Hi, we need a wooden tissue box for the small hotels we supply, for bedrooms and lounges. Call it 500 a year, and I'd like it to cost us no more than 30 euros each to make. Guests see it from above and from all round, so it should look like dark, figured hardwood. No nails, screws or hinges on show, please, and nothing sticking out to catch a sleeve. It gets knocked against furniture during cleaning, and the corners mustn't chip.

It has to take the flat cartons of interfolded tissues that the hotels already buy: 243 x 118 x 64 mm at most, about 200 g full. Tissues come out of the top one at a time, with the next one standing ready. A guest may tug with 2 N, and that mustn't lift or tip the box even when it's nearly empty. On the other hand, keep the empty box under 800 g. The shelves it stands on are 170 mm deep, and it shouldn't hang over.

Housekeeping refills it without tools, in half a minute or so. They also pick it up and carry it at any angle with the tissues inside, so it has to stay shut, and a tightly packed carton can press outwards with 10 N. After an ordinary push to close it, one finger should open it again with no more than 10 N. The rooms are dry in winter and damp in summer, and it should open just as easily all year.

**Design reasoning**

## What the carton and the tissue set

The largest carton is 243 x 118 x 64 mm. I give it a cavity of 247 x 122 x 66 mm: 2 mm free on each side and 2 mm above.

The box has three load cases:

- A 2 N tug on a tissue, worst at one end of the slot.
- A tight carton pressing with 10 N on whatever closes the box, and equally on the top.
- The closure's own weight trying to open it when the box is held on end.

## Where the carton goes in

The top and four sides are on show, so I'd like the opening underneath.

| Layout | Sized at the limits | Result |
|---|---|---|
| Open cover set over the carton | Fits easily, no moving piece | Out: the carton stays behind when the box is lifted |
| Tray drawer in a casing | With 13 mm board for both, 122 + 4 x 13 + 2 = 176 mm deep, over the 170 mm shelf. A 6 mm tray fits, at 162 mm plus play | Out: a second set of walls, and a seam round a show face |
| Hinged bottom | Fits | Out: hinges and a catch to buy and fit, with little hold for screws in a 3 mm board |
| Sliding bottom | Fits; one board in grooves | Chosen |

Housekeeping turns the box over, draws the bottom out at one end, drops the carton in with its opening toward the slot, and pushes the bottom home. A travel of 250 mm uncovers the whole cavity. There is no outward stop, because the bottom comes right out anyway.

## A rim that hides the slide

The box stands on its walls. The bottom runs 6 mm above the table in grooves 3.3 mm wide and 3.5 mm deep, on the lips below them. It is 3 mm thick and 128.5 mm wide, so it has 0.3 mm of play on its face and 0.5 mm in all across. Pushed fully to one side, it still engages the other groove by 3.0 mm.

Damp decides its material. Solid pine moves about 0.2% across the grain for each point of moisture: 128.5 x 0.002 x 4 = 1.0 mm over four points, twice the play. MDF moves far less. The end walls' grain runs across the box, so the grooves also keep their distance.

The entry end wall stops 9.5 mm above the table, 0.5 mm clear of the bottom. Below it, a pull strip of 134 x 14 mm on the bottom completes the rim. In pine and 6 mm high, it would leave a pale band 9 mm high together with the bottom's edge. So it is mahogany, and 6 + 3 = 9 mm high outside: a front 2 mm thick covers the bottom's edge, with 1 mm between them for setting it flush. A fingertip hooks behind its inner edge, and shut it is flush with the end. Its inner corners and the lips are mitred at 45 degrees, so the way widens outwards.

## Staying shut without a catch

A magnet or ball catch is one more thing to buy and let in. Tight grooves would drag over the whole travel. I wedge only the last few millimetres: the bottom's nose has a 12-degree bevel and enters a 2.5 mm seat in the closed end wall by 3 mm.

At a friction of 0.35 (19.3 degrees), a 10 N push needs a pull of 10 x (tan 19.3° + tan 7.3°) / (tan 19.3° + tan 31.3°) = 5 N. Friction of 0.2 to 0.5 gives 3 to 6 N. The bottom and its pull weigh 0.8 N.

The mitres still have 1 mm of travel left when the pull is flush. That takes up 1 x tan 12° = 0.21 mm of wear at the seat.

## Dark wood outside, pine inside

Walls of solid rosewood would take about 730 cm³ of it. Facings 1 mm thick take 89 cm³ for the sides and top together. The 30 euro aim settles it: pine walls, faced with rosewood.

Veneer chips at an outside corner, so each upright corner is a 7.5 mm square strip of solid mahogany, let 6.5 mm into the wall. With the groove on the inside, that leaves 13 - 6.5 - 3.5 = 3 mm of wood between them. A 10 mm wall would leave none. An 18 mm wall adds about 320 cm³ of pine, or 160 g at 0.5 g/cm³, and uses up the mass allowance. I take 13 mm.

A top facing run out to the edges would chip there too. So an edging of solid mahogany, 7.5 mm wide and 3 + 1 = 4 mm high, frames the top. It stands on the walls and the strips' ends, and the top panel and its facing lie inside it. That leaves the panel 13 - 6.5 = 6.5 mm of each wall to sit on, with its pins down the middle.

## Pieces for 500 a year

No mould or die pays at this number. Everything starts as planed strip or sheet.

| Piece | Count | Material | Process | What it asks of the shape |
|---|---|---|---|---|
| Long walls, a mirrored pair | 2 | Pine | Crosscut, routed | Grooves and rebates run right through |
| Closed end wall | 1 | Pine | Crosscut, grooved | Seat gauged from the rim, like the grooves |
| Entry end wall | 1 | Pine | Crosscut from narrower board | Plain block |
| Top panel | 1 | MDF, 3 mm | Laser | Through cuts only; burnt outer edges get covered |
| Sliding bottom | 1 | MDF, 3 mm | Sawn, routed, waxed | Full stock thickness; clean running edges |
| Pull strip | 1 | Mahogany | Crosscut, routed | Rebated behind its front; pilot holes near its ends |
| Corner strips | 4 | Mahogany | Crosscut oversize, levelled on the case | 0.5 mm spare on the outer faces |
| Edging, two long and two short | 4 | Mahogany | Mitred to fit, levelled on the case | 0.5 mm spare on the outer and top faces |
| Facings | 5 | Rosewood, 1 mm | Laser, trimmed on the case | 2 mm spare at each outer edge |

The only bought parts are headless steel pins of 1 mm: twelve 25 mm long at the wall corners, ten of 15 mm in the top panel, and four of 8 mm, two in the pull and two in the rim. The side facings cover the wall pins and the top facing covers the panel pins. The short ones are underneath.

## Building it square, then trimming it flush

1. Glue the end walls between the long walls, with a bottom in the grooves to line them up. Pin the corners.
2. Check the diagonals, then glue and pin the top panel, which holds the frame square. A gauge strip sets it 6.5 mm in from the walls' outer faces. Pin the rim.
3. Glue on the side and end facings and trim them to the open rebates. Glue in the corner strips and level them.
4. Glue on the top facing, located by a block through both slots. Rout a rebate round the top, in to the panel and down to the walls, which trims the facings and the strips' ends. Glue in the edging, level it and ease its edges, then sand and varnish the case with its underside masked.
5. Wedge the bottom home, mark the pull's place flush with the end, and glue and pin it there. This takes out the scatter in length and bevel. Varnish the pull's front.
6. Wax the bottom on both faces, but for the last 10 mm at the nose. Slide it in and try a carton.

## Check against the brief

| Target | Verdict |
|---|---|
| 30 euros | Not costed: materials and working time have to be priced before release. Pine under veneer and no tooling serve it; the edging and the rebated pull add to it, and the catch and the lower edges' mahogany will too |
| Carton 243 x 118 x 64 mm | Met: cavity 247 x 122 x 66 mm |
| One tissue at a time, the next ready | To be tested, with a slot of 200 x 21 mm |
| 2 N tug | Met: the box weighs 6.1 N. At the slot's end, 2 x 237.5 = 475 N·mm tips against 6.1 x 137.5 = 840 N·mm |
| Under 800 g | Met: 622 g |
| 170 mm shelf | Met: 150 mm deep |
| Refill without tools, half a minute | No tools: met. Time: to be tested |
| 10 N from a tight carton | Met: the bottom, spanning 122 mm, sees (10 x 122 / 8) / (247 x 3² / 6) = 0.4 MPa, against some 20 MPa that MDF bears in bending. The top beside the slot, as a 50.5 mm cantilever, sees the same |
| Stays shut at any angle | To be tested: 3 N or more of hold against 0.8 N, after a 10 N push with no carton pressing |
| Opens with 10 N at most | Missed after a 20 N push, at up to 12 N. After 10 N, to be tested: 3 to 6 N estimated with no carton pressing |
| Same all year | To be tested |
| Dark wood all round | Met: rosewood and mahogany on the top and all four sides. At the entry end, the pull's front covers the 6 + 3 = 9 mm of rim and bottom |
| No fixings on show, nothing sticking out | Met: facings cover the wall and panel pins, the short pins are underneath, and the pull is flush when shut |
| Corners don't chip | Missed at the lower edges; to be tested at the corner strips and the edging. The top facing ends (275 - 260) / 2 = 7.5 mm in, behind solid mahogany. The side and end facings' lower edges are veneer and can chip |

I accept these weak spots, save where I name a change:

- The hold depends on the push. A 20 N push can need 12 N to open at high friction. A tight carton adds about 2 x 0.35 x 10 = 7 N of drag, which leaves little of a 10 N push for the wedge. A magnet or ball catch must replace the wedge, with a hold between the bottom's 0.8 N and the 10 - 7 = 3 N that a tight carton leaves; it costs one more bought part. Still to be worked out are its place, in a 3 mm board and 6 mm lips, and by trial the gap that keeps its hold within those limits. At a friction of 0.5 the carton alone drags 2 x 0.5 x 10 = 10 N and leaves nothing for the catch, so I wax the bottom on both faces. The nose stays bare, since below a friction of about tan 6° = 0.1 the wedge would let go by itself. Opening with a tight carton is still to be tested.
- The wedge bears on one edge of the pine seat, which will wear.
- With no outward stop, a loaded box opened upright drops its carton.
- The corner strips are glued across the walls' grain over 75 mm, where the pine may move 0.6 mm. At the entry end, the lowest 9.5 mm of each strip is backed on one face only.
- The side and end facings' lower edges are 1 mm veneer and can chip, though they face the table. I don't accept this one: they need solid mahogany along them, as round the top, and the model doesn't have it yet.
- The edging costs four more pieces to mitre.

I haven't yet drawn the catch or the lower edges' mahogany, so the model below lacks both and keeps the wedge. That holds up its release, since both answer missed targets.

design.py (build123d, millimetres) builds the pieces and their assembly, and ends with product, the parts list, where each made piece names the folder of its shop programs. Its other words: bodies: what moves as one, the first standing still; joins: how the copies of a body hold; joints: a tree, each at 0 in the pose drawn; holds_by: the pair that keeps a setting, or hand, or load; stops: copies that meet at the end of a range; order: each copy with the way it comes from, and how far; show: about six seconds of the product at work; comes_out: pulls right out; carries: the load of its use; yearly: how many are made in a year; spec: the ratings, loads, sizes and flows of such a product.

FILE: design.py
from math import radians, tan

from build123d import *


# The case as it stands in use: x along it toward the entry end, y across, z up from the rim.
CAVITY_L = 247  # takes flat tissue cartons up to 243 x 118 x 64
CAVITY_W = 122
WALL_T = 13
WALL_H = 75  # 66 clear over the bottom, for refills up to 64 high
PANEL_T = 3  # top panel and sliding bottom
FACING_T = 1
BODY_L = CAVITY_L + 2 * WALL_T
BODY_W = CAVITY_W + 2 * WALL_T
BODY_H = WALL_H + PANEL_T
LENGTH = BODY_L + 2 * FACING_T
WIDTH = BODY_W + 2 * FACING_T
HEIGHT = BODY_H + FACING_T
SLOT_W = 21
SLOT_L = 200  # centred

# Facings, corner strips and edging go on oversize and bare; they are trimmed flush, sanded and varnished on the case
TRIM = 2  # spare at each edge of a facing and each end of a strip
STRIP_PROUD = 0.5  # spare on the outer faces of the strips and the edging
STRIP = 7.5  # also the width of the edging round the top
STRIP_R = 1
REBATE = STRIP - FACING_T
KERF_W = 1  # runs on past the rebate's root and takes spare glue
KERF_L = 2.5
CROSS_KERF_L = 2  # at the closed end
CROSS_KERF_D = 2  # from the rim, clear of the groove and the pins
TOP_L = LENGTH - 2 * STRIP  # top panel and top facing, inside the edging
TOP_W = WIDTH - 2 * STRIP

# The slide: it runs on the lips, and pulls right out
PLAY = 0.5
SIDE_PLAY = 0.25  # at each edge of the bottom
FACE_PLAY = 0.3
LIP = 6  # from the rim to the groove
GROOVE_W = PANEL_T + FACE_PLAY
GROOVE_D = 3.5
ENTRY_Z = LIP + PANEL_T + PLAY  # the entry wall's edge leads the bottom to the grooves
LEAD_IN = 1  # on the outer face of the leading edge
DRAWN_OUT = 112

# Shut, the bottom's bevelled nose wedges in the closed end's narrower groove: pushed home with 10 N, it takes 5 N to draw
SEAT_W = 2.5
NOSE_L = 3  # in the seat
TAKE_UP = 1  # travel left for scatter and wear before the mitres meet
SEAT_D = NOSE_L + TAKE_UP + PLAY
BEVEL = 12  # degrees, under the friction angle
NIP = 0.02  # the wedge's interference when the pull is flush
NOSE_T = SEAT_W + NIP - NOSE_L * tan(radians(BEVEL))
BEVEL_L = (PANEL_T - NOSE_T) / tan(radians(BEVEL))

PULL_W = WALL_T + FACING_T
PULL_L = WIDTH - 2 * (STRIP + PLAY)
PULL_MITRE = (PULL_L - CAVITY_W) / 2 + TAKE_UP
PULL_FRONT = 2  # covers the bottom's edge
FRONT_GAP = 1  # between them, for setting the pull flush
SLIDE_L = CAVITY_L + PULL_W + NOSE_L  # from the pull's outer edge to the nose
BOTTOM_L = SLIDE_L - PULL_FRONT - FRONT_GAP
BOTTOM_W = CAVITY_W + 2 * (GROOVE_D - SIDE_PLAY)

# Headless pins, driven into the wood
PIN_D = 1
PIN_POINT = 0.4
PIN_SET = 0.3  # punched below the face
PILOT_D = 0.8  # for the pins that stand near end grain
PILOT_L = 6
WALL_PIN_L = 25
PANEL_PIN_L = 15
SHORT_PIN_L = 8  # its point stays inside the bottom
WALL_PIN_X = CAVITY_L / 2 + 3 * PIN_D
WALL_PIN_Z = (20, 42, 64)
TOP_PIN_X = (-105, 0, 105)  # along the long walls
TOP_PIN_Y = (-30, 30)  # along the end walls
TOP_PIN_IN = (WALL_T - REBATE) / 2  # from a wall's inner face, midway across the panel's seat
RIM_PIN_X = CAVITY_L / 2
PULL_PIN_EDGE = 6
PULL_PIN_PITCH = 120
PULL_PINS = [(-PULL_PIN_EDGE, side * PULL_PIN_PITCH / 2) for side in (-1, 1)]

# Middles of the walls
END_X = (CAVITY_L + WALL_T) / 2
SIDE_Y = (CAVITY_W + WALL_T) / 2

STANDING = (Align.CENTER, Align.CENTER, Align.MIN)


def make_lower_wall():
    """Long wall, rim on z = 0, outer face toward +y."""
    with BuildPart() as wall:
        with BuildSketch():
            Rectangle(BODY_L, WALL_T)
            with Locations((0, WALL_T / 2 - REBATE)), GridLocations(BODY_L, 0, 2, 1):
                Rectangle(2 * REBATE, REBATE, align=(Align.CENTER, Align.MIN), mode=Mode.SUBTRACT)
                Rectangle(2 * (REBATE + KERF_L), KERF_W, align=(Align.CENTER, Align.MIN), mode=Mode.SUBTRACT)
        extrude(amount=WALL_H)
        # Cross kerf at the closed end's rebate
        with BuildSketch(), Locations((REBATE - (BODY_L + KERF_W) / 2, WALL_T / 2 - REBATE)):
            SlotOverall(2 * CROSS_KERF_L, KERF_W, rotation=90)
        extrude(amount=CROSS_KERF_D, mode=Mode.SUBTRACT)
        # Groove for the bottom
        with Locations((0, (GROOVE_D - WALL_T) / 2, LIP)):
            Box(BODY_L, GROOVE_D, GROOVE_W, align=STANDING, mode=Mode.SUBTRACT)
        # Mitre of the lip, which takes the pull
        with BuildSketch(), Locations((CAVITY_L / 2, -WALL_T / 2)):
            Polygon((0, 0), (WALL_T, 0), (WALL_T, WALL_T), align=None)
        extrude(amount=ENTRY_Z, mode=Mode.SUBTRACT)
        # Pilot for the pin behind the mitre
        with Locations((RIM_PIN_X, 0)):
            Hole(PILOT_D / 2, PILOT_L)
        # Pilots for the wall pins beside the rebates
        with Locations(Plane.XZ.offset(-WALL_T / 2)), Locations(*[(end * WALL_PIN_X, z) for end in (-1, 1) for z in WALL_PIN_Z]):
            Hole(PILOT_D / 2, PILOT_L)
    return wall.part


def make_upper_wall():
    """The other hand of the long wall."""
    with BuildPart() as wall:
        mirror(make_lower_wall(), about=Plane.XZ)
    return wall.part


def make_closed_end_wall():
    with BuildPart() as wall:
        Box(WALL_T, CAVITY_W, WALL_H, align=STANDING)
        # Seat for the bottom's nose
        with Locations(((WALL_T - SEAT_D) / 2, 0, LIP)):
            Box(SEAT_D, CAVITY_W, SEAT_W, align=STANDING, mode=Mode.SUBTRACT)
    return wall.part


def make_entry_end_wall():
    with BuildPart() as wall:
        Box(WALL_T, CAVITY_W, WALL_H - ENTRY_Z, align=STANDING)  # low enough for the bottom to pass
    return wall.part


def make_top_panel():
    with BuildPart() as panel:
        with BuildSketch():
            Rectangle(TOP_L, TOP_W)
            Rectangle(SLOT_L, SLOT_W, mode=Mode.SUBTRACT)
        extrude(amount=PANEL_T)
    return panel.part


def make_sliding_bottom():
    """Trailing end at x = 0, outer face on z = 0."""
    with BuildPart() as bottom:
        Box(BOTTOM_L, BOTTOM_W, PANEL_T, align=(Align.MAX, Align.CENTER, Align.MIN))
        chamfer(bottom.edges().group_by(Axis.X)[0].sort_by(Axis.Z)[0], LEAD_IN)
        # Bevel of the nose, on the inner face
        with BuildSketch(Plane.XZ), Locations((-BOTTOM_L, 0)):
            Polygon((0, NOSE_T), (BEVEL_L, PANEL_T), (0, PANEL_T), align=None)
        extrude(amount=BOTTOM_W / 2, both=True, mode=Mode.SUBTRACT)
    return bottom.part


def make_pull_strip():
    """Outer edge at x = 0, outer face on z = 0."""
    with BuildPart() as pull:
        with BuildSketch() as plan:
            Rectangle(PULL_W, PULL_L, align=(Align.MAX, Align.CENTER))
            chamfer(plan.vertices().group_by(Axis.X)[0], PULL_MITRE)
        extrude(amount=LIP)
        # Front, which covers the bottom's edge
        with Locations((0, 0, LIP)):
            Box(PULL_FRONT, PULL_L, PANEL_T, align=(Align.MAX, Align.CENTER, Align.MIN))
        with Locations(*PULL_PINS):
            Hole(PILOT_D / 2)
    return pull.part


def make_corner_strip():
    """The rounded edge points toward +x, +y."""
    with BuildPart() as strip:
        with BuildSketch() as section:
            Rectangle(STRIP, STRIP)
            fillet(section.vertices().group_by(Axis.X)[-1].sort_by(Axis.Y)[-1], STRIP_R)
        extrude(amount=WALL_H)
    return strip.part


def facing(length, height):
    """A leaf of veneer, its top edge on the x axis."""
    with BuildPart() as leaf:
        with BuildSketch():
            Rectangle(length, height, align=(Align.CENTER, Align.MAX))
        extrude(amount=FACING_T)
    return leaf.part


def make_side_facing():
    return facing(LENGTH - 2 * STRIP, WALL_H)


def make_closed_end_facing():
    return facing(WIDTH - 2 * STRIP, WALL_H)


def make_entry_end_facing():
    return facing(WIDTH - 2 * STRIP, WALL_H - ENTRY_Z)  # leaves the bottom's way free


def make_top_facing():
    with BuildPart() as leaf:
        with BuildSketch():
            Rectangle(TOP_L, TOP_W)  # covers the pins
            Rectangle(SLOT_L, SLOT_W, mode=Mode.SUBTRACT)
        extrude(amount=FACING_T)
    return leaf.part


def edging(length):
    """Mitred at both ends, its outer face along the x axis."""
    with BuildPart() as side:
        with BuildSketch():
            RectangleRounded(length, 2 * STRIP, STRIP_R, align=(Align.CENTER, Align.MIN))
            # Leaves the outer half, between the mitres
            Polygon((-length / 2, 0), (STRIP - length / 2, STRIP), (length / 2 - STRIP, STRIP), (length / 2, 0),
                    (length / 2, 2 * STRIP), (-length / 2, 2 * STRIP), align=None, mode=Mode.SUBTRACT)
        extrude(amount=HEIGHT - WALL_H)
    return side.part


def make_long_edging():
    return edging(LENGTH)


def make_short_edging():
    return edging(WIDTH)


def nail(length):
    """Driven toward +z from z = 0."""
    with BuildPart() as pin:
        Cylinder(PIN_D / 2, length, align=STANDING)
        chamfer(pin.edges().sort_by(Axis.Z)[-1], PIN_POINT)
    return pin.part


def make_wall_pin():
    return nail(WALL_PIN_L)


def make_panel_pin():
    return nail(PANEL_PIN_L)


def make_short_pin():
    return nail(SHORT_PIN_L)


if __name__ == "__main__":
    case = Location((0, 0, WIDTH / 2), (-90, 0, 0))
    slide = case * Pos(LENGTH / 2 + DRAWN_OUT, 0, LIP)
    upright, sunk = Rot(X=90), Pos(Z=PIN_SET)
    corners = [(1, 1, 0), (-1, 1, 90), (-1, -1, 180), (1, -1, 270)]
    top_pins = [(x, s * (CAVITY_W / 2 + TOP_PIN_IN)) for s in (1, -1) for x in TOP_PIN_X]
    top_pins += [(s * (CAVITY_L / 2 + TOP_PIN_IN), y) for s in (-1, 1) for y in TOP_PIN_Y]
    strip, side_facing = make_corner_strip(), make_side_facing()
    long_edging, short_edging = make_long_edging(), make_short_edging()
    wall_pin, panel_pin, short_pin = make_wall_pin(), make_panel_pin(), make_short_pin()
    assembly = Compound(children=[
        case * Pos(0, SIDE_Y, 0) * make_lower_wall(),  # Lower wall-1
        case * Pos(0, -SIDE_Y, 0) * make_upper_wall(),  # Upper wall-1
        case * Pos(-END_X, 0, 0) * make_closed_end_wall(),  # Closed end wall-1
        case * Pos(END_X, 0, ENTRY_Z) * make_entry_end_wall(),  # Entry end wall-1
        case * Pos(0, 0, WALL_H) * make_top_panel(),  # Top panel-1
        *[case * Pos(sx * (LENGTH - STRIP) / 2, sy * (WIDTH - STRIP) / 2) * Rot(Z=turn) * strip for sx, sy, turn in corners],  # Corner strip
        *[case * Rot(Z=turn) * Pos(0, -BODY_W / 2, WALL_H) * upright * side_facing for turn in (180, 0)],  # Side facing
        case * Rot(Z=-90) * Pos(0, -BODY_L / 2, WALL_H) * upright * make_closed_end_facing(),  # Closed end facing-1
        case * Rot(Z=90) * Pos(0, -BODY_L / 2, WALL_H) * upright * make_entry_end_facing(),  # Entry end facing-1
        case * Pos(0, 0, BODY_H) * make_top_facing(),  # Top facing-1
        *[case * Rot(Z=turn) * Pos(0, -WIDTH / 2, WALL_H) * long_edging for turn in (180, 0)],  # Long edging
        *[case * Rot(Z=turn) * Pos(0, -LENGTH / 2, WALL_H) * short_edging for turn in (-90, 90)],  # Short edging
        slide * Pos(-PULL_FRONT - FRONT_GAP, 0, 0) * make_sliding_bottom(),  # Sliding bottom-1
        slide * Pos(0, 0, -LIP) * make_pull_strip(),  # Pull strip-1
        *[case * Pos(sx * WALL_PIN_X, sy * BODY_W / 2, z) * Rot(X=sy * 90) * sunk * wall_pin for sy in (1, -1) for sx in (-1, 1) for z in WALL_PIN_Z],  # Wall pin
        *[case * Pos(x, y, BODY_H) * Rot(X=180) * sunk * panel_pin for x, y in top_pins],  # Panel pin
        *[case * Pos(RIM_PIN_X, s * SIDE_Y, 0) * sunk * short_pin for s in (1, -1)],  # Short pin
        *[slide * Pos(x, y, -LIP) * sunk * short_pin for x, y in PULL_PINS],  # Short pin
    ])


def copies(name, first, last):
    return [f"{name}-{n}" for n in range(first, last + 1)]


LONG_WALLS = ["Lower wall-1", "Upper wall-1"]
END_WALLS = ["Closed end wall-1", "Entry end wall-1"]
SHUT = -DRAWN_OUT  # the nose is wedged, and the pull flush with the end
OUT = SHUT + SLIDE_L  # the bottom leaves the case
OPEN = OUT - PULL_W  # the whole cavity is uncovered

product = {
    "name": "Wooden tissue box with sliding bottom",
    "yearly": 500,
    "pieces": {
        "Lower wall": {"folder": "lower_wall", "material": "pine", "finish": "pine"},
        "Upper wall": {"folder": "upper_wall", "material": "pine", "finish": "pine"},
        "Closed end wall": {"folder": "closed_end_wall", "material": "pine", "finish": "pine"},
        "Entry end wall": {"folder": "entry_end_wall", "material": "pine", "finish": "pine"},
        "Pull strip": {"folder": "pull_strip", "material": "mahogany", "finish": "mahogany"},
        "Corner strip": {"folder": "corner_strip", "material": "mahogany", "finish": "mahogany"},
        "Long edging": {"folder": "long_edging", "material": "mahogany", "finish": "mahogany"},
        "Short edging": {"folder": "short_edging", "material": "mahogany", "finish": "mahogany"},
        "Top panel": {"folder": "top_panel", "material": "MDF", "finish": "#6a4840 MDF"},
        "Sliding bottom": {"folder": "sliding_bottom", "material": "MDF", "finish": "#946651 MDF"},
        "Side facing": {"folder": "side_facing", "material": "rosewood", "finish": "rosewood"},
        "Closed end facing": {"folder": "closed_end_facing", "material": "rosewood", "finish": "rosewood"},
        "Entry end facing": {"folder": "entry_end_facing", "material": "rosewood", "finish": "rosewood"},
        "Top facing": {"folder": "top_facing", "material": "rosewood", "finish": "rosewood"},
        "Wall pin": {"bought": f"headless nail {PIN_D} x {WALL_PIN_L}", "material": "steel", "finish": "blackened steel"},
        "Panel pin": {"bought": f"headless nail {PIN_D} x {PANEL_PIN_L}", "material": "steel", "finish": "blackened steel"},
        "Short pin": {"bought": f"headless nail {PIN_D} x {SHORT_PIN_L}", "material": "steel", "finish": "blackened steel"},
    },
    "bodies": {"case": [], "bottom": ["Sliding bottom-1", "Pull strip-1", *copies("Short pin", 3, 4)]},
    "joins": [  # walls, top panel and pull are nailed as well as glued
        *[[end, side, "glue"] for end in END_WALLS for side in LONG_WALLS],
        *[["Top panel-1", wall, "glue"] for wall in LONG_WALLS + END_WALLS],
        *[[copy, "Lower wall-1", "glue"] for copy in ("Corner strip-1", "Corner strip-2", "Side facing-1", "Long edging-1")],
        *[[copy, "Upper wall-1", "glue"] for copy in ("Corner strip-3", "Corner strip-4", "Side facing-2", "Long edging-2")],
        ["Closed end facing-1", "Closed end wall-1", "glue"],
        ["Entry end facing-1", "Entry end wall-1", "glue"],
        ["Short edging-1", "Closed end wall-1", "glue"],
        ["Short edging-2", "Entry end wall-1", "glue"],
        ["Top facing-1", "Top panel-1", "glue"],
        ["Pull strip-1", "Sliding bottom-1", "glue"],
    ],
    "joints": [{"name": "slide", "type": "slide", "on": "case", "moves": "bottom", "at": [LENGTH / 2, LIP + PANEL_T / 2, WIDTH / 2],
                "axis": [1, 0, 0], "range": [SHUT, OUT], "comes_out": True,
                "holds_by": ["Sliding bottom-1", "Closed end wall-1"]}],
    "stops": [{"joint": "slide", "at": SHUT, "between": ["Sliding bottom-1", "Closed end wall-1"]}],
    "order": [
        {"put": ["Lower wall-1"]},
        {"put": END_WALLS, "from": [0, 0, 1], "travel": 30},
        {"put": ["Upper wall-1"], "from": [0, 0, 1], "travel": 30},
        {"put": copies("Wall pin", 1, 6), "from": [0, 0, -1], "travel": 30},
        {"put": copies("Wall pin", 7, 12), "from": [0, 0, 1], "travel": 30},
        {"put": ["Top panel-1"], "from": [0, 1, 0], "travel": 30},
        {"put": copies("Panel pin", 1, 10), "from": [0, 1, 0], "travel": 30},
        {"put": copies("Short pin", 1, 2), "from": [0, -1, 0], "travel": 30},
        {"put": ["Side facing-1"], "from": [0, 0, -1], "travel": 30},
        {"put": ["Side facing-2"], "from": [0, 0, 1], "travel": 30},
        {"put": ["Closed end facing-1"], "from": [-1, 0, 0], "travel": 30},
        {"put": ["Entry end facing-1"], "from": [1, 0, 0], "travel": 30},
        # The four facings are trimmed to the rim and the open rebates before the strips go in
        {"put": copies("Corner strip", 1, 2), "from": [0, 0, -1], "travel": 30},
        {"put": copies("Corner strip", 3, 4), "from": [0, 0, 1], "travel": 30},
        # The strips are levelled; a block through both slots locates the top facing
        {"put": ["Top facing-1"], "from": [0, 1, 0], "travel": 30},
        # A rebate routed round the top, down to the walls, trims the facings and the strips' ends for the edging
        {"put": copies("Long edging", 1, 2), "from": [0, 1, 0], "travel": 30},
        {"put": copies("Short edging", 1, 2), "from": [0, 1, 0], "travel": 30},
        # The edging is levelled, and the whole case is sanded and varnished, its underside masked
        {"group": "bottom", "steps": [
            {"put": ["Sliding bottom-1"]},
            {"put": ["Pull strip-1"], "from": [0, -1, 0], "travel": 30},  # its place is marked from the case, with the bottom wedged home
            {"put": copies("Short pin", 3, 4), "from": [0, -1, 0], "travel": 30},
        ]},
        # The bottom is waxed on both faces, but for its nose
        {"put": ["@bottom"], "from": [1, 0, 0], "travel": OUT + 10},
    ],
    "show": [
        {"move": {"slide": SHUT}, "seconds": 1.5},
        {"move": {"slide": OPEN}, "seconds": 2.5},
        {"move": {"slide": 0}, "seconds": 2},
    ],
    "carries": [{"on": ["Sliding bottom-1"], "newtons": 10, "way": [0, -1, 0]}],  # a tight pack, pressing toward the rim
    "spec": {"size": [LENGTH + DRAWN_OUT, HEIGHT, WIDTH], "grams": 622,
             "work": [{"drive": "slide", "by": "finger", "out": "slide", "travel": SLIDE_L, "newtons": 6}],
             "loads": [{"joint": "slide", "newtons": 100}]},
}
